Cafés, guest houses and households need a dining armchair that a grown person can sit in through a long meal, lean back in, and push up from by the arms. We want a wooden Windsor armchair: a solid seat with slender sticks for its back, and legs set into it. It has a mid-brown finish and joins a furniture catalogue.

It stands indoors on hard floors, in heated rooms where wood settles at 8 to 12% moisture. It is used at tables 740 to 760 mm high, and its arms must pass under a table rail 660 mm above the floor. Staff drag it, tilt it and lift it several times a day, so it must be light and must not work loose. It arrives assembled.

| Need | Target or limit |
|---|---|
| Yearly volume | 6,000 chairs |
| Factory cost of the made pieces | 160 dollars a chair at most |
| Overall size | 680 wide, 720 deep, 1,150 mm high at most |
| Seat height, along the middle of the seat | 430 to 480 mm |
| Top of the arms | below 660 mm |
| Clear width between the arms | 450 mm at least |
| Mass | 8 kg at most |
| Sitter | 120 kg (1,200 N) |
| Leaning back | 400 N rearward at the top of the back |
| Rising | 600 N down on the front of one arm |
| Sideways push on one arm | 250 N |
| Tipping backward | passes EN 1022 |
| Standing | four feet within 1 mm of one plane; no bare wood on the floor |

## Design

**What the loads ask of the joints**

The wood is rarely the weak point in a stick chair; its sockets are. I work three cases.

- **Leaning back.** 400 N at the crown, 588 mm above the spindle feet, is 235 Nm. Eight 11.8 mm spindle feet, as plain cantilevers, would break at about 8 × 16.1 = 129 Nm. The arms must therefore hold the back forward.
- **Rising.** 600 N presses on an arm whose post leans.
- **A sideways push.** 250 N over four feet, with a 0.43 m lever, puts 27 Nm on each leg's top if the stretchers give no help.

**One bow for back and arms**

| Choice | Taken | Weighed against it | Why that loses |
|---|---|---|---|
| Back and arms | One continuous bow | Hoop with separate arm rails | Puts a joint at the elbow, where the back's pull passes |
| Making the bow | Steam bending | Laminating strips | More sawing, gluing and pressing for the same curve |
| Hands | Separate, finger-jointed | Bow blank as wide as the pads | 43 mm cut back to 28 wastes 35% of the width along most of the bow |
| Leg and post sockets | 26 mm seat with cleats below | 48 mm seat | Adds over 3 kg; two cleats add about 0.6 kg |
| Wood | Ash | Rubberwood | Lighter, but a third weaker |
| Leg ties | Ring of four stretchers | H of three | Saves a rail, but pulls on the middle of the side rails |

The bow is 28 × 28 mm. Its hoop leans 25°, so the elbow turns 65° instead of the 90° that an upright hoop would need. Leaning it 35° at the same height would push the crown about 77 mm further back. The chair would still be within the depth limit, at about 707 mm, but its middle spindles would lean 20° instead of 13°, too far for sitting at a meal. The tightest bend is 145 mm, 5.2 times the section's depth, which suits steamed oak held by a strap.

The pads widen outward only, which keeps 512 mm between the arms. The posts lean outward to reach them.

**A thin seat that holds thick tenons**

The seat is 26 mm thick and 19 mm at the lowest part of the saddle. A leg's tenon would have only 20 mm of socket in it. At 27 Nm the bearing pressure is 6 × 27,000 / (28 × 20²) = 14 MPa, and ash crushes across the grain at about 10. A cleat under each side lengthens the front sockets to 29 mm, and the pressure falls to 6.9 MPa.

The posts gain too. A load on the middle of the pad has a 96 mm lever to the post's foot: 58 Nm if bow and short spindle give no help. Through the seat alone, 28 mm of socket gives 18 MPa; 42 mm through seat and cleat gives 8.2 MPa. The 23.8 mm tenon bends at 44 MPa, against about 100 MPa for ash. With the foot 47 mm further back, the lever would be 132 mm and the socket would reach 11 MPa, past ash's limit, even with the cleat. The tip stays behind the pad, since nearer the hand's end its socket could split the wood.

The cleats' grain runs with the seat's, front to back, so both move alike with the seasons. Their ends are bevelled to 5 and 7 mm.

**Legs that spread and stretchers that hold them**

The front legs splay 9° and rake 12°; the rear ones 10° and 15°. The rear rake puts the back glides 240 mm behind the seat's middle, against tipping.

With half the sitter on one front leg, the front stretcher pulls 600 × 68 / 194 = 210 N. The side stretchers sit at 200 mm and the cross stretchers at 237 and 244 mm, so their sockets never meet inside a leg.

Each sole is level from front to back but tilts across with the splay. A glide with a 25 mm dome still touches the floor on its curve.

**Sticks that bend a little**

Eight long spindles stand 51 mm apart at the seat and fan into the hoop, leaning back 13 to 15°. They come in four lengths but share the same lower profile: 22 mm at the swell, 11.8 mm at the ends. Two short spindles and two posts tie the arms down.

**Pieces, woods and processes**

At 6,000 a year, about 24 chairs a day, jigs and a rack of drying forms pay; special moulds do not.

| Piece | Count | Material | Process | What it asks of the shape |
|---|---|---|---|---|
| Seat | 1 | Ash | Staves glued, planed, routed; sockets bored in jigs | Flat underside, shallow saddle |
| Cleats | 2 | Ash | Routed, bored | Left and right hands |
| Bow | 1 | Oak | Steamed, bent, dried; then slotted and bored | One section throughout, tangent arcs |
| Hands | 2 | Oak | Routed flat, slotted, bored | Joint in the straight part of the arm |
| Spindles, posts, stretchers | 16 | Ash | Turned; posts then drilled | Gentle tapers, cylindrical ends |
| Legs | 4 | Ash | Sawn, tenon turned, faces routed, bored | Tenon on the leg's axis |

Left and right legs share one blank and differ only in their sockets. Everything is sanded, stained mid brown and lacquered.

Bought parts are six 4 × 40 mm wood screws, sixteen headless nails 1.8 mm thick (25, 35 and 50 mm long) and four nail-on nylon glides.

**Closing a frame whose joints all point different ways**

1. Glue the cleats under the seat and the posts in from above. Drive the screws from below: two through each cleat, one into each post.
2. Join a front and a rear leg with a side stretcher, twice, then join the frames with the cross stretchers.
3. While those joints are wet and up to 8 mm open, start the four leg tenons. Each leg slides home on its own axis and draws the stretchers shut.
4. Glue the spindles into the seat, and the hands to the bow.
5. Spring each arm about 8 mm outward on to its post, bend the short and then the long spindles into their sockets, and press the bow home.
6. Shoot nails across the tenons of legs, stretchers, post tips and short-spindle tips. Fit the glides.

Tenons are 0.2 mm under their sockets for glue. The nails and the post screws still hold where glue tires; the long spindles, the feet of the short ones and the hands' finger joints have glue alone. That all stay tight through daily dragging and tilting, at 8 to 12% moisture, isn't shown yet; repeated loading at both ends of that range must prove it before release.

**Check against the brief**

The model below still has hands only as thick as the bow. The change to them, named under the table, holds up its release, for the safety of whoever rises by the arms.

| Target | Verdict |
|---|---|
| 6,000 a year | To be tested in a first production run |
| Cost, 160 dollars | Not costed. The narrow bow blank, the thin seat with cleats and the shared leg blank serve it |
| Overall size | Met: 613 × 630 × 1,044 mm, within 680 × 720 × 1,150 |
| Seat height | Met: 436 to 460 mm along the middle, within 430 to 480 |
| Arms below 660 mm | Met: 641 mm |
| 450 mm between the arms | Met: 512 mm; below the arms, the short spindles close to about 380 mm at the seat |
| Mass, 8 kg | Open: about 7.8 kg by estimate, and wood 3% denser would exceed the limit |
| Sitter, 1,200 N | To be tested; half the weight on one tenon's end is 1 MPa. With all of it on the middle line, the seat bends across its grain at 6 × 1,200 × 345 / 4 / (490 × 19²) = 3.5 MPa, about half of ash's strength that way |
| Back, 400 N | The spindle feet alone would fail, so the share of arms and posts has to be worked out, then tested |
| Arm, 600 N down | Missed by estimate at the top of the post; see below |
| Arm, 250 N sideways | To be tested; 6.9 MPa at the front leg sockets |
| EN 1022, backward | To be tested; estimated 190 N against 160 N asked |
| Feet within 1 mm | Drawn to one plane; to be tested on assembled chairs |
| No bare wood on the floor | Met: glides under all four feet |

The weak spots are my own trades.

- **Mass.** Ash and the cleats cost weight. I keep them for the sockets and save elsewhere: the seat ends about 455 mm in front of the spindles, and the legs taper from 38 to 28 mm. A seat 36 mm deeper would add 0.32 kg and legs of 49 to 30 mm another 0.57 kg, which would make 8.7 kg. The saving costs thigh support, and leaves 7 mm of wood on each side of the stretchers' sockets. The legs take 25 mm nails there, as the points of 35 mm ones could come through. That leaves nearly 0.2 kg as room for denser ash, and thicker hands will take some of it. A top density for the bought ash has to be worked out, and the first chairs must be weighed.
- **Top of the post.** A load on the middle of the pad has a 43 mm lever to the post's tip: 26 Nm. If bow and short spindle gave no help, the 22 mm socket in the hand would take 6 × 26,000 / (18 × 22²) = 18 MPa, and oak's limit is about 10. A 30 mm socket, in a hand about 7 mm thicker, would bring this to 9.6 MPa. How much bow and short spindle carry has to be worked out, and so has the way a thicker hand runs into the bow and keeps enough wood beside the slanted socket.
- **Arm sockets.** They enter on a slant, and the wall beside their mouths thins to under 3 mm. Its stress under the arm loads has to be worked out along with the thicker hand; if it is too high, the arm must be made wider there.

design.py (build123d, millimetres) builds the pieces and their assembly, and ends with product, the parts list, where each made piece names the folder of its shop programs. Its other words: bodies: what moves as one, the first standing still; joins: how the copies of a body hold; order: each copy with the way it comes from, and how far; seat: steadied by a rider; carries: the load of its use; yearly: how many are made in a year; spec: the ratings, loads, sizes and flows of such a product.

FILE: design.py
"""Continuous-arm Windsor chair: a bent bow on turned spindles, a saddled seat, square splayed legs."""
from math import cos, radians, sin, tan

from build123d import *


WOOD, BOW_WOOD = "ash", "oak"
STAIN = "acacia"  # mid-brown stain under lacquer, named by the nearest wood
EASE = 3  # radius on the edges of bow and legs
PLAY = 0.2  # glue line, off each tenon's diameter
GLUE_ROOM, LEAD = 1, 1  # room beyond a tenon's end, and its chamfer
LEFT, RIGHT = SIDES = (-1, 1)

# Seat: staves glued edge to edge, grain from front to back; drawn as one piece
# Curves are runs of (radius, turn) or (length, 0).
SEAT_H, SEAT_T, SEAT_EASE = 450, 26, 2
SEAT_CANT = 3  # lower at the back
SEAT_BACK, BACK_R = 264, 330
SEAT_EDGE = [(BACK_R, -30), (195, -74), (309, 23), (52, 0), (28, -104), (50, 0), (220, 25)]  # back, ear, notch, corner, front
SADDLE = [(600, -2), (1100, 8), (250, -4)]  # pommel, hollow, rim
SADDLE_DEPTH, SADDLE_Y, SADDLE_RISE = 6, 36, 0.85  # at the middle of the bowl; degrees up toward the front

# Cleats: glued and screwed under the seat, grain with grain, they deepen the sockets of legs and posts
CLEAT_X, CLEAT_FRONT, CLEAT_BACK, CLEAT_T = 145, -180, 192, 22  # inner edge, ends, thickness
CLEAT_OUTLINE = [(CLEAT_X, CLEAT_FRONT, 15), (CLEAT_X, CLEAT_BACK, 15), (194, CLEAT_BACK, 15), (232, 85, 150), (202, CLEAT_FRONT, 15)]  # (x, y, radius)
CLEAT_BEVELS = [(CLEAT_FRONT, 5), (0, CLEAT_T), (110, CLEAT_T), (CLEAT_BACK, 7)]  # (y, thickness)
CLEAT_SCREWS = [(165, 12), (168, 100)]  # (x, y)
SCREW_D, SCREW_L, SCREW_HEAD = 4, 40, 8  # countersunk wood screws
SCREW_PILOT, SCREW_CLEAR, SCREW_RECESS = 2.8, 4.2, 10

# Bow, along its centre line from the crown
BOW_W, BOW_T = 28, 28
CROWN_Y, CROWN_Z = 367, 1026
RECLINE = 25
HOOP, HOOP_STRAIGHT = [(220, 50), (370, 35)], 67
ELBOW_R, ELBOW_TURN, ARM_L = 145, 90 - RECLINE, 167
HAND_W, HAND_L, HAND_R_OUT, HAND_R_IN = 43, 45, 16, 8
FLARE_L, FLARE_R = 70, 100
FINGER_X, FINGER_L, FINGER_SLOT = 20, 20, 4.1  # the hands are finger-jointed to the bow, so that it is bent at its own width
BOW_SLOTS, HAND_SLOTS = (8, 0, -8), (12, 4, -4, -12)  # heights over the arm's centre line

# Spindles and posts: feet are (x, y) on the seat, turnings (diameter, height over the seat, blend radius)
SPINDLE_D, SPINDLE_PITCH, SPINDLE_INSET = 12, 51, 33
SPINDLE_TIPS = [42, 121, 181, 232]  # x on the bow's centre line
SPINDLE_TURNING = [(23, 205, 900), (14, 345, 1500)]
SPINDLE_FOOT, SPINDLE_TENON = 19, 45  # depth in the seat; parallel length at the tip
SHORT_D, SHORT_FOOT, SHORT_FROM_HAND = 13, (198, 116), 160
SHORT_TURNING = [(22, 80, 350)]
POST_D, POST_TOP_D, POST_FOOT, POST_FROM_HAND = 24, 18, (213, 8), 65
POST_SHOULDER_D, POST_SHOULDER_Z = 30, 15
POST_TURNING = [(42, 46, 70), (24, 105, 250)]
POST_BELOW, POST_SCREW_Z = 42, 49  # the tenon passes through the seat and is screwed down on its socket's floor in the cleat
FOOT_CLEAR, ARM_TENON = 5, 30  # parallel lengths over the seat and at the arm
SHORT_OUT, POST_OUT = 3, 5  # tips lie outboard, so that the slanted sockets open clear of the arm's edge
SHORT_PAST, POST_PAST = 3, 7  # tips reach past the middle of the arm; the hand bears on the post's

# Legs: (x, y) under the seat, splay, rake
FRONT, REAR = ENDS = ((176, -140), 9, -12), ((169, 150), 10, 15)  # y and rake
LEG_W, FOOT_W, NECK_W, NECK_L, NECK_R = 38, 28, 32, 24, 45
LEG_TENON_D = 28  # on the leg's axis; it passes through the cleat and bears on its socket's floor in the seat
LEG_TENON = {FRONT: (-14, 20), REAR: (-21, 18)}  # shoulder and end, from the seat's underside
GLIDE_D, GLIDE_H, GLIDE_DOME, GLIDE_R = 19, 6, 25, 2
NAIL_D, NAIL_L, NAIL_HEAD = 2, 16, 6  # moulded into the glide
NAIL_PILOT, NAIL_PILOT_L = 1.8, 17  # grips the driven nail without splitting the foot

# Stretchers
STRETCHER_D, STRETCHER_MID_D, STRETCHER_R = 19, 29, 2500
CROSS_Z = {FRONT: 237, REAR: 244}
SIDE_Z = 200  # side stretchers
STRETCHER_PAST, STRETCHER_TENON = 7, 32  # end beyond the leg's axis; parallel length

# Headless nails, shot across the tenons while the glue is wet
PIN_D, SHORT_PIN_L, PIN_L, LONG_PIN_L = 1.8, 25, 35, 50
PIN_FROM_END, PIN_COVER, PIN_DROP = 15, 3, 5  # from the tenon's end; wood beyond the point in an arm; head below the seat in a cleat

ON_BASE = (Align.CENTER, Align.CENTER, Align.MIN)
REACH = 80  # a socket is cut this far from its bottom


def aim(start, toward):
    """A place at start whose z points at toward."""
    way = (toward - start).normalized()
    across = Vector(1, 0, 0) if abs(way.X) < 0.9 else Vector(0, 1, 0)
    return Plane(start, across - way * across.dot(way), way).location


def point(place, x=0, y=0, z=0):
    return (place * Pos(x, y, z)).position


def handed(p, side):
    return Vector(side * p.X, p.Y, p.Z)


def chain(start, runs):
    """Tangent arcs and straights, one after the other, setting out along x."""
    start, heading = Vector(start), Vector(1, 0, 0)
    with BuildLine() as line:
        for size, turn in runs:
            run = JernArc(start, heading, size, turn) if turn else Line(start, start + heading * size)
            start, heading = run @ 1, run % 1
    return line.wire()


def blended(corners):
    """A face through corners (x, y, radius)."""
    with BuildSketch() as sketch:
        with BuildLine():
            Polyline([corner[:2] for corner in corners], close=True)
        make_face()
        for x, y, radius in corners:
            if radius:
                fillet(sketch.vertices().sort_by_distance((x, y, 0))[0], radius)
    return sketch.face()


def bore(sockets):
    """Cuts sockets: (place of the bottom with z toward the mouth, diameter)."""
    for place, d in sockets:
        with Locations(place):
            Cylinder(d / 2, REACH, align=ON_BASE, mode=Mode.SUBTRACT)  # flat under legs and posts; the others without the drill's cone


def screw_holes(places):
    """Cuts a countersunk clearance hole at each screw's head."""
    with Locations(places):
        CounterSinkHole(SCREW_CLEAR / 2, SCREW_HEAD / 2, SCREW_L, 90)


# Places. The bow's own frame has x across, y up the hoop and z forward; along its right arm x follows the wood and y points outward.
SEAT = Pos(0, 0, SEAT_H) * Rot(-SEAT_CANT, 0, 0)
BOW = Pos(0, CROWN_Y, CROWN_Z) * Rot(90 - RECLINE, 0, 0)
HOOP_LINE = chain((0, 0), [(radius, -turn) for radius, turn in HOOP] + [(HOOP_STRAIGHT, 0)])
ELBOW = Plane(HOOP_LINE @ 1, HOOP_LINE % 1, (0, 0, 1)).location
ARM = ELBOW * Pos(0, 0, ELBOW_R) * Rot(0, -ELBOW_TURN, 0) * Pos(0, 0, -ELBOW_R)
SADDLE_LINE = chain((0, -SADDLE_DEPTH), SADDLE)


def hand(side):
    """A hand's place: x forward from the elbow, y outward."""
    arm = Plane(BOW * ARM)
    return Plane(handed(arm.origin, side), handed(arm.x_dir, side), handed(arm.z_dir, side) * side).location


def stick(foot, tip, side, past=0):
    """Place and length of a spindle or post, from its foot on the seat to its tip in the bow."""
    start, end = handed(point(SEAT, *foot), side), handed(point(BOW, *tip), side)
    return aim(start, end), round((end - start).length) + past


def spindle(n, side=RIGHT):
    radius = BACK_R - SPINDLE_INSET
    angle = (n + 0.5) * SPINDLE_PITCH / radius
    tip = HOOP_LINE.intersect(Plane.YZ.offset(SPINDLE_TIPS[n])).vertex().center()
    return stick((radius * sin(angle), SEAT_BACK - BACK_R + radius * cos(angle)), tip, side)


def short_spindle(side=RIGHT):
    return stick(SHORT_FOOT, point(ARM, ARM_L - SHORT_FROM_HAND, SHORT_OUT), side, SHORT_PAST)


def post(side=RIGHT):
    return stick(POST_FOOT, point(ARM, ARM_L - POST_FROM_HAND, POST_OUT), side, POST_PAST)


def leg_top(end, side):
    (x, y), _, _ = end
    return SEAT * Pos(side * x, y, -SEAT_T)


def leg_axis(end, side, z):
    """The point of a leg's axis at height z."""
    top, (_, splay, rake) = leg_top(end, side).position, end
    return top + Vector(side * tan(radians(splay)), tan(radians(rake)), -1) * (top.Z - z)


def leg(end, side):
    """Place (at the seat's underside, z up the leg) and length of a leg whose glide stands on the floor."""
    top, floor, (_, _, rake) = leg_top(end, side).position, leg_axis(end, side, 0), end
    place = aim(top, top * 2 - floor)
    sole = GLIDE_DOME - (GLIDE_DOME - GLIDE_H) * Plane(place * Rot(-rake, 0, 0)).z_dir.Z
    return place, (top - leg_axis(end, side, sole)).length


def leg_half_width(end, z):
    """On the taper, at z along the leg."""
    (_, length), (shoulder, _) = leg(end, RIGHT), LEG_TENON[end]
    return (FOOT_W + (LEG_W - FOOT_W) * (length + z) / (length + shoulder - NECK_L)) / 2


def foot(end, side):
    """The sole: level from front to back, square to the leg across."""
    (place, length), (_, _, rake) = leg(end, side), end
    return place * Pos(0, 0, -length) * Rot(-rake, 0, 0)


def stretcher(a, b):
    """Place (at one end) and length of a stretcher between two legs' axes."""
    length = round((b - a).length) + 2 * STRETCHER_PAST
    return aim((a + b) / 2, b) * Pos(0, 0, -length / 2), length


def cross_stretcher(end):
    return stretcher(*(leg_axis(end, side, CROSS_Z[end]) for side in SIDES))


def side_stretcher(side=RIGHT):
    return stretcher(*(leg_axis(end, side, SIDE_Z) for end in ENDS))


def cleat_screws(side):
    return [SEAT * Pos(side * x, y, -SEAT_T - CLEAT_T) * Rot(180, 0, 0) for x, y in CLEAT_SCREWS]


def post_screw(side):
    return post(side)[0] * Pos(0, 0, -POST_SCREW_Z) * Rot(180, 0, 0)


def stretcher_pin(end, side, rail, far, face):
    """A pin across one end of a stretcher, flush in the leg's face that looks that way."""
    (place, _), (rail_place, rail_length) = leg(end, side), rail
    at = point(place.inverse() * rail_place, z=rail_length - PIN_FROM_END if far else PIN_FROM_END)
    head = at + face * (leg_half_width(end, at.Z) - at.dot(face))
    return place * aim(head, head + face)


def stretcher_pins(end, side):
    return [stretcher_pin(end, side, cross_stretcher(end), side == RIGHT, Vector(0, 1, 0)),
            stretcher_pin(end, side, side_stretcher(side), end == REAR, Vector(-side, 0, 0))]


def leg_pin(end, side):
    """A pin from the cleat's inner edge, slantwise through a leg's tenon and on into the seat."""
    (_, y), _, _ = end
    head, tenon = point(SEAT, side * CLEAT_X, y, -SEAT_T - PIN_DROP), point(leg(end, side)[0], z=LEG_TENON[end][1] - PIN_FROM_END)
    return aim(head, head * 2 - tenon)


def arm_pin(tenon, side, pin_length):
    """A pin across the tip of a post or short spindle, from the arm's outer face."""
    place, length = tenon(side)
    at = point(hand(side).inverse() * place, z=length - PIN_FROM_END)
    return hand(side) * Pos(at.X, PIN_COVER + pin_length - BOW_W / 2, at.Z) * Rot(-90, 0, 0)


def over_end(place, length, far=True, room=GLUE_ROOM):
    """The bottom of the socket over one end of a turning."""
    return place * Pos(0, 0, length + room) * Rot(180, 0, 0) if far else place * Pos(0, 0, -room)


def spindles(side):
    """Place, length and diameter of each spindle of one side."""
    return [(*short_spindle(side), SHORT_D), *((*spindle(n, side), SPINDLE_D) for n in range(len(SPINDLE_TIPS)))]


def leg_top_sockets(side):
    return [(SEAT.inverse() * over_end(leg(end, side)[0], LEG_TENON[end][1], room=0), LEG_TENON_D) for end in ENDS]


def post_foot_socket(side):
    return SEAT.inverse() * post(side)[0] * Pos(0, 0, -POST_BELOW), POST_D


def seat_sockets(side):
    """For the post and spindles of one side, and the pilots of its cleat's screws."""
    feet = [(place * Pos(0, 0, -SPINDLE_FOOT), d) for place, _, d in spindles(side)]
    pilots = [(place * Pos(0, 0, -SCREW_L - GLUE_ROOM), SCREW_PILOT) for place in cleat_screws(side)]
    return [post_foot_socket(side), *((SEAT.inverse() * bottom, d) for bottom, d in feet + pilots)]


def post_screw_recess(side):
    return SEAT.inverse() * post_screw(side), SCREW_RECESS


def bow_sockets():
    return [(BOW.inverse() * over_end(place, length), d) for side in SIDES for place, length, d in spindles(side)]


def hand_socket(side):
    return hand(side).inverse() * over_end(*post(side), room=0), POST_TOP_D


def post_sockets():
    return [(over_end(Location(), SCREW_L - POST_SCREW_Z), SCREW_PILOT)]


def leg_sockets(end, side):
    bottoms = over_end(*cross_stretcher(end), side == RIGHT), over_end(*side_stretcher(side), end == REAR)
    sockets = [*((bottom, STRETCHER_D) for bottom in bottoms), (over_end(foot(end, side), NAIL_PILOT_L, room=0), NAIL_PILOT)]
    return [(leg(end, side)[0].inverse() * bottom, d) for bottom, d in sockets]


def seat_outline():
    half = chain((0, SEAT_BACK), SEAT_EDGE)
    with BuildSketch() as outline:
        with BuildLine():
            add(half)
            mirror(about=Plane.YZ)
            TangentArc(half @ 1, handed(half @ 1, LEFT), tangent=half % 1)
        make_face()
    return outline.face()


def make_seat():
    outline, rim = seat_outline(), SADDLE_LINE @ 1
    with BuildPart() as saddle:
        with BuildSketch(Plane.XZ):
            with BuildLine():
                add(SADDLE_LINE)
                Polyline(rim, (rim.X, SEAT_T), (0, SEAT_T), SADDLE_LINE @ 0)
            make_face()
        revolve(axis=Axis.Z, revolution_arc=180)
        extrude(saddle.faces().filter_by(Plane.XZ), amount=2 * SEAT_BACK, dir=Vector(0, -1, 0).rotate(Axis.X, -SADDLE_RISE))
    with BuildPart() as seat:
        extrude(outline, amount=SEAT_T, dir=(0, 0, -1))
        with Locations((0, SADDLE_Y)):
            add(saddle.part, mode=Mode.SUBTRACT)
        lying = seat.edges().filter_by(lambda edge: edge.bounding_box().size.Z < SEAT_T / 2)
        fillet(lying.filter_by(lambda edge: outline.outer_wire().distance_to(((edge @ 0.5).X, (edge @ 0.5).Y)) < 0.01), SEAT_EASE)
        for side in SIDES:
            bore(seat_sockets(side) + leg_top_sockets(side))
    return seat.part


def cleat_outline(side):
    return blended([(side * x, y, radius) for x, y, radius in CLEAT_OUTLINE])


def make_cleat(side):
    with BuildPart() as cleat:
        with BuildSketch(Plane.XY.offset(-SEAT_T)):
            add(cleat_outline(side))
        extrude(amount=CLEAT_T, dir=(0, 0, -1))
        with BuildSketch(Plane.YZ):
            Polygon(*((y, -SEAT_T - t) for y, t in CLEAT_BEVELS), (CLEAT_BACK, 0), (CLEAT_FRONT, 0), align=None)
        extrude(amount=SEAT_BACK, both=True, mode=Mode.INTERSECT)
        bore([*leg_top_sockets(side), post_foot_socket(side), post_screw_recess(side)])
        screw_holes([SEAT.inverse() * place for place in (*cleat_screws(side), post_screw(side))])
    return cleat.part


def finger_slots(levels):
    """Cuts the slots between the fingers of a joint."""
    with Locations([(FINGER_X + FINGER_L / 2, 0, z) for z in levels]):
        Box(FINGER_L, HAND_W, FINGER_SLOT, mode=Mode.SUBTRACT)


def make_bow():
    with BuildPart() as arm:
        with BuildSketch(Plane.YZ):
            RectangleRounded(BOW_W, BOW_T, EASE)
        extrude(amount=FINGER_X + FINGER_L)
        finger_slots(BOW_SLOTS)
    with BuildPart() as bow:
        with BuildSketch(Plane.YZ):
            RectangleRounded(BOW_W, BOW_T, EASE)
        sweep(path=HOOP_LINE)
        with BuildSketch(Plane(ELBOW * Plane.YZ.location)):
            RectangleRounded(BOW_W, BOW_T, EASE)
        revolve(axis=Axis((0, 0, ELBOW_R), (0, -1, 0)).located(ELBOW), revolution_arc=ELBOW_TURN)
        add(ARM * arm.part)
        mirror(about=Plane.YZ)
        bore(bow_sockets())
    return bow.part


def hand_outline():
    inner, outer, pad = -BOW_W / 2, BOW_W / 2, HAND_W - BOW_W / 2
    return blended([(FINGER_X, inner, 0), (ARM_L, inner, HAND_R_IN), (ARM_L, pad, HAND_R_OUT), (ARM_L - HAND_L, pad, FLARE_R),
                    (ARM_L - HAND_L - FLARE_L, outer, FLARE_R), (FINGER_X, outer, 0)])


def make_hand(side):
    with BuildPart() as part:
        extrude(hand_outline(), amount=BOW_T / 2, both=True)
        fillet(part.edges().filter_by(Axis.Z, reverse=True).filter_by(lambda edge: edge.center().X > FINGER_X + EASE), EASE)
        finger_slots(HAND_SLOTS)
        bore([hand_socket(side)])
    return part.part


def turning(low, stations, high):
    """A turned stick along z. Each end is a chamfered tenon (socket's diameter, z of the end, z where it stops being parallel)."""
    (low_d, bottom, low_z), (high_d, top, high_z) = low, high
    low_r, high_r = (low_d - PLAY) / 2, (high_d - PLAY) / 2
    with BuildPart() as part:
        with BuildSketch(Plane.XZ):
            add(blended([(0, bottom, 0), (low_r - LEAD, bottom, 0), (low_r, bottom + LEAD, 0), (low_r, low_z, 0),
                         *((d / 2, z, radius) for d, z, radius in stations),
                         (high_r, high_z, 0), (high_r, top - LEAD, 0), (high_r - LEAD, top, 0), (0, top, 0)]))
        revolve(axis=Axis.Z)
    return part.part


def make_spindle(n):
    _, length = spindle(n)
    return turning((SPINDLE_D, -SPINDLE_FOOT, FOOT_CLEAR), SPINDLE_TURNING, (SPINDLE_D, length, length - SPINDLE_TENON))


def make_short_spindle():
    _, length = short_spindle()
    return turning((SHORT_D, -SPINDLE_FOOT, FOOT_CLEAR), SHORT_TURNING, (SHORT_D, length, length - ARM_TENON))


def post_turning():
    _, length = post()
    return turning((POST_D, -POST_BELOW, POST_SHOULDER_Z), [(POST_SHOULDER_D, POST_SHOULDER_Z, 0), *POST_TURNING], (POST_TOP_D, length, length - ARM_TENON))


def make_arm_post():
    with BuildPart() as part:
        add(post_turning())
        bore(post_sockets())
    return part.part


def leg_body(end):
    """A leg below its shoulder: tapered and necked in both views, with the sole cut and the edges eased."""
    (place, length), (shoulder, _) = leg(end, RIGHT), LEG_TENON[end]
    past_sole = -length - FOOT_W
    half = [(leg_half_width(end, past_sole), past_sole, 0), (LEG_W / 2, shoulder - NECK_L, NECK_R), (NECK_W / 2, shoulder, 0)]
    with BuildPart() as part:
        for view, mode in ((Plane.XZ, Mode.ADD), (Plane.YZ, Mode.INTERSECT)):
            with BuildSketch(view):
                add(blended(half + [(-x, z, radius) for x, z, radius in reversed(half)]))
            extrude(amount=LEG_W, both=True, mode=mode)
        split(bisect_by=Plane(place.inverse() * foot(end, RIGHT)))
        fillet(part.edges().filter_by(lambda edge: edge.bounding_box().size.Z > 1) + part.faces().sort_by(Axis.Z)[0].edges(), EASE)
    return part.part


def make_leg(end, side):
    shoulder, top = LEG_TENON[end]
    with BuildPart() as part:
        add(leg_body(end))
        with BuildSketch(Plane.XY.offset(shoulder)):
            Circle((LEG_TENON_D - PLAY) / 2)
        extrude(amount=top - shoulder)
        chamfer(part.faces().sort_by(Axis.Z)[-1].edges(), LEAD)
        bore(leg_sockets(end, side))
    return part.part


def make_stretcher(length):
    return turning((STRETCHER_D, 0, STRETCHER_TENON), [(STRETCHER_MID_D, length / 2, STRETCHER_R)], (STRETCHER_D, length, length - STRETCHER_TENON))


def make_screw():
    r, head, tip = SCREW_D / 2, SCREW_HEAD / 2, 1.2 * SCREW_D
    with BuildPart() as part:
        with BuildSketch(Plane.XZ):
            Polygon((0, 0), (0, -SCREW_L), (0.1, -SCREW_L), (r, tip - SCREW_L), (r, r - head), (head, 0), align=None)
        revolve(axis=Axis.Z)
    return part.part


def make_pin(length):
    with BuildPart() as pin:
        with BuildSketch(Plane.XZ):
            Polygon((0, 0), (0, -length), (0.1, -length), (PIN_D / 2, PIN_D - length), (PIN_D / 2, 0), align=None)
        revolve(axis=Axis.Z)
    return pin.part


def make_glide_nail():
    with BuildPart() as nail:
        with BuildSketch(Plane.XZ):
            Polygon((0, -2), (NAIL_HEAD / 2, -2), (NAIL_HEAD / 2, -1), (NAIL_D / 2, -1), (NAIL_D / 2, NAIL_L - NAIL_D), (0.1, NAIL_L), (0, NAIL_L), align=None)
        revolve(axis=Axis.Z)
    return nail.part


def make_glide():
    with BuildPart() as glide:
        with BuildSketch():
            Circle(GLIDE_D / 2)
        extrude(amount=-GLIDE_H)
        with Locations((0, 0, GLIDE_DOME - GLIDE_H)):
            Sphere(GLIDE_DOME, mode=Mode.INTERSECT)
        fillet(glide.edges().sort_by(SortBy.LENGTH)[-2:].sort_by(Axis.Z)[0], GLIDE_R)
        add(make_glide_nail(), mode=Mode.SUBTRACT)
    return glide.part


SCREWS = [place for side in SIDES for place in (*cleat_screws(side), post_screw(side))]
SHORT_PINS = [*(place for end in ENDS for side in SIDES for place in stretcher_pins(end, side)), *(arm_pin(short_spindle, side, SHORT_PIN_L) for side in SIDES)]
PINS = [arm_pin(post, side, PIN_L) for side in SIDES]
LONG_PINS = [leg_pin(end, side) for end in ENDS for side in SIDES]

if __name__ == "__main__":
    assembly = Compound(children=[
        SEAT * make_seat(),  # Seat-1
        SEAT * make_cleat(LEFT),  # Left cleat-1
        SEAT * make_cleat(RIGHT),  # Right cleat-1
        BOW * make_bow(),  # Bow-1
        hand(LEFT) * make_hand(LEFT),  # Left hand-1
        hand(RIGHT) * make_hand(RIGHT),  # Right hand-1
        *[spindle(0, side)[0] * make_spindle(0) for side in SIDES],  # Centre spindle
        *[spindle(1, side)[0] * make_spindle(1) for side in SIDES],  # Second spindle
        *[spindle(2, side)[0] * make_spindle(2) for side in SIDES],  # Third spindle
        *[spindle(3, side)[0] * make_spindle(3) for side in SIDES],  # Outer spindle
        *[short_spindle(side)[0] * make_short_spindle() for side in SIDES],  # Short spindle
        *[post(side)[0] * make_arm_post() for side in SIDES],  # Arm post
        leg(FRONT, LEFT)[0] * make_leg(FRONT, LEFT),  # Front left leg-1
        leg(FRONT, RIGHT)[0] * make_leg(FRONT, RIGHT),  # Front right leg-1
        leg(REAR, LEFT)[0] * make_leg(REAR, LEFT),  # Rear left leg-1
        leg(REAR, RIGHT)[0] * make_leg(REAR, RIGHT),  # Rear right leg-1
        cross_stretcher(FRONT)[0] * make_stretcher(cross_stretcher(FRONT)[1]),  # Front stretcher-1
        cross_stretcher(REAR)[0] * make_stretcher(cross_stretcher(REAR)[1]),  # Rear stretcher-1
        *[place * make_stretcher(length) for place, length in map(side_stretcher, SIDES)],  # Side stretcher
        *[place * make_screw() for place in SCREWS],  # Screw
        *[place * make_pin(SHORT_PIN_L) for place in SHORT_PINS],  # Short pin
        *[place * make_pin(PIN_L) for place in PINS],  # Pin
        *[place * make_pin(LONG_PIN_L) for place in LONG_PINS],  # Long pin
        *[foot(end, side) * make_glide() for end in ENDS for side in SIDES],  # Glide
        *[foot(end, side) * make_glide_nail() for end in ENDS for side in SIDES],  # Glide nail
    ])

HAND = tuple(point(hand(RIGHT), ARM_L - HAND_L))
CLEATS, HANDS = {LEFT: "Left cleat-1", RIGHT: "Right cleat-1"}, {LEFT: "Left hand-1", RIGHT: "Right hand-1"}
POSTS = {LEFT: "Arm post-1", RIGHT: "Arm post-2"}
SPINDLE_NAMES = ["Short spindle", "Centre spindle", "Second spindle", "Third spindle", "Outer spindle"]
SPINDLES = {f"{name}-{k}": place for k, side in enumerate(SIDES, 1) for name, (place, *_) in zip(SPINDLE_NAMES, spindles(side))}
LEGS = {"Front left leg-1": (FRONT, LEFT), "Front right leg-1": (FRONT, RIGHT), "Rear left leg-1": (REAR, LEFT), "Rear right leg-1": (REAR, RIGHT)}
STRETCHERS = {"Front stretcher-1": ("Front left leg-1", "Front right leg-1"), "Rear stretcher-1": ("Rear left leg-1", "Rear right leg-1"),
              "Side stretcher-1": ("Front left leg-1", "Rear left leg-1"), "Side stretcher-2": ("Front right leg-1", "Rear right leg-1")}
MADE = {copy[:-2]: wood for wood, copies in ((WOOD, ["Seat-1", *CLEATS.values(), *POSTS.values(), *SPINDLES, *LEGS, *STRETCHERS]),
                                             (BOW_WOOD, ["Bow-1", *HANDS.values()])) for copy in copies}


def put(copies, place, sign=1):
    """An assembly step along the z of a place."""
    return {"put": copies, "from": tuple(Plane(place).z_dir * sign), "travel": REACH}


def drive(name, places):
    return [put([f"{name}-{k}"], place) for k, place in enumerate(places, 1)]


def side_frame(rail, side):
    front, rear = STRETCHERS[rail]
    return [{"put": [front]}, put([rail], side_stretcher(side)[0]), put([rear], side_stretcher(side)[0])]


product = {
    "name": "Continuous-arm Windsor chair",
    "yearly": 6000,
    "pieces": {**{name: {"folder": name.lower().replace(" ", "_"), "material": wood, "finish": STAIN} for name, wood in MADE.items()},
               "Screw": {"bought": f"WOOD {SCREW_D}x{SCREW_L}"},
               **{name: {"bought": f"headless nail {PIN_D} x {length}", "material": "mild steel S235", "finish": "zinc steel"}
                  for name, length in (("Short pin", SHORT_PIN_L), ("Pin", PIN_L), ("Long pin", LONG_PIN_L))},
               "Glide": {"bought": f"nail-on glide {GLIDE_D} mm", "material": "PA6", "finish": "#b9a08a plastic"},
               "Glide nail": {"bought": f"nail-on glide {GLIDE_D} mm", "material": "mild steel S235", "finish": "zinc steel"}},
    "bodies": {"chair": ["Seat-1"]},
    "joins": [*([copy, "Seat-1", "glue"] for copy in (*CLEATS.values(), *LEGS, *POSTS.values(), *SPINDLES)),
              *([copy, "Bow-1", "glue"] for copy in (*HANDS.values(), *SPINDLES)),
              *([copy, CLEATS[side], "glue"] for copy, (_, side) in LEGS.items()),
              *([POSTS[side], copies[side], "glue"] for side in SIDES for copies in (CLEATS, HANDS)),
              *([rail, copy, "glue"] for rail, pair in STRETCHERS.items() for copy in pair),
              *([f"Glide nail-{k}", copy, "press"] for k, copy in enumerate(LEGS, 1))],  # nails, driven into pilot holes
    "order": [{"put": ["Seat-1"]},
              put(list(CLEATS.values()), SEAT, -1),
              *(put([POSTS[side]], post(side)[0]) for side in SIDES),
              *drive("Screw", SCREWS),
              {"group": "right frame", "steps": side_frame("Side stretcher-2", RIGHT)},
              {"group": "base", "steps": [*side_frame("Side stretcher-1", LEFT),
                                          put(["Front stretcher-1", "Rear stretcher-1"], cross_stretcher(FRONT)[0]),
                                          put(["@right frame"], cross_stretcher(FRONT)[0])]},
              put(["@base"], SEAT, -1),  # the stretchers' wet joints stand up to 8 open; each leg slides home on its own axis and draws them shut
              *(put([copy], place) for copy, place in SPINDLES.items()),
              {"group": "bow", "steps": [{"put": ["Bow-1"]}, *(put([HANDS[side]], hand(side) * Rot(0, 90, 0)) for side in SIDES)]},
              # Each arm is sprung 8 outward on to its post; the short spindles, then the long ones, are bent into their sockets as the bow goes home
              put(["@bow"], aim(Vector(), Plane(post(LEFT)[0]).z_dir + Plane(post(RIGHT)[0]).z_dir)),
              *drive("Long pin", LONG_PINS), *drive("Pin", PINS), *drive("Short pin", SHORT_PINS),
              *(put([f"Glide-{k}", f"Glide nail-{k}"], foot(*where), -1) for k, where in enumerate(LEGS.values(), 1))],
    "carries": [{"on": ["Seat-1"], "newtons": 1335}],
    "seat": "Seat-1",
    "spec": {"size": [613, 630, 1044], "grams": 7800,
             "loads": [{"on": "Bow-1", "newtons": 450, "way": [0, 1, 0], "at": tuple(BOW.position)},
                       {"on": "Right hand-1", "newtons": 700, "way": [0, 0, -1], "at": HAND},
                       {"on": "Right hand-1", "newtons": 300, "way": [1, 0, 0], "at": HAND}]},
}
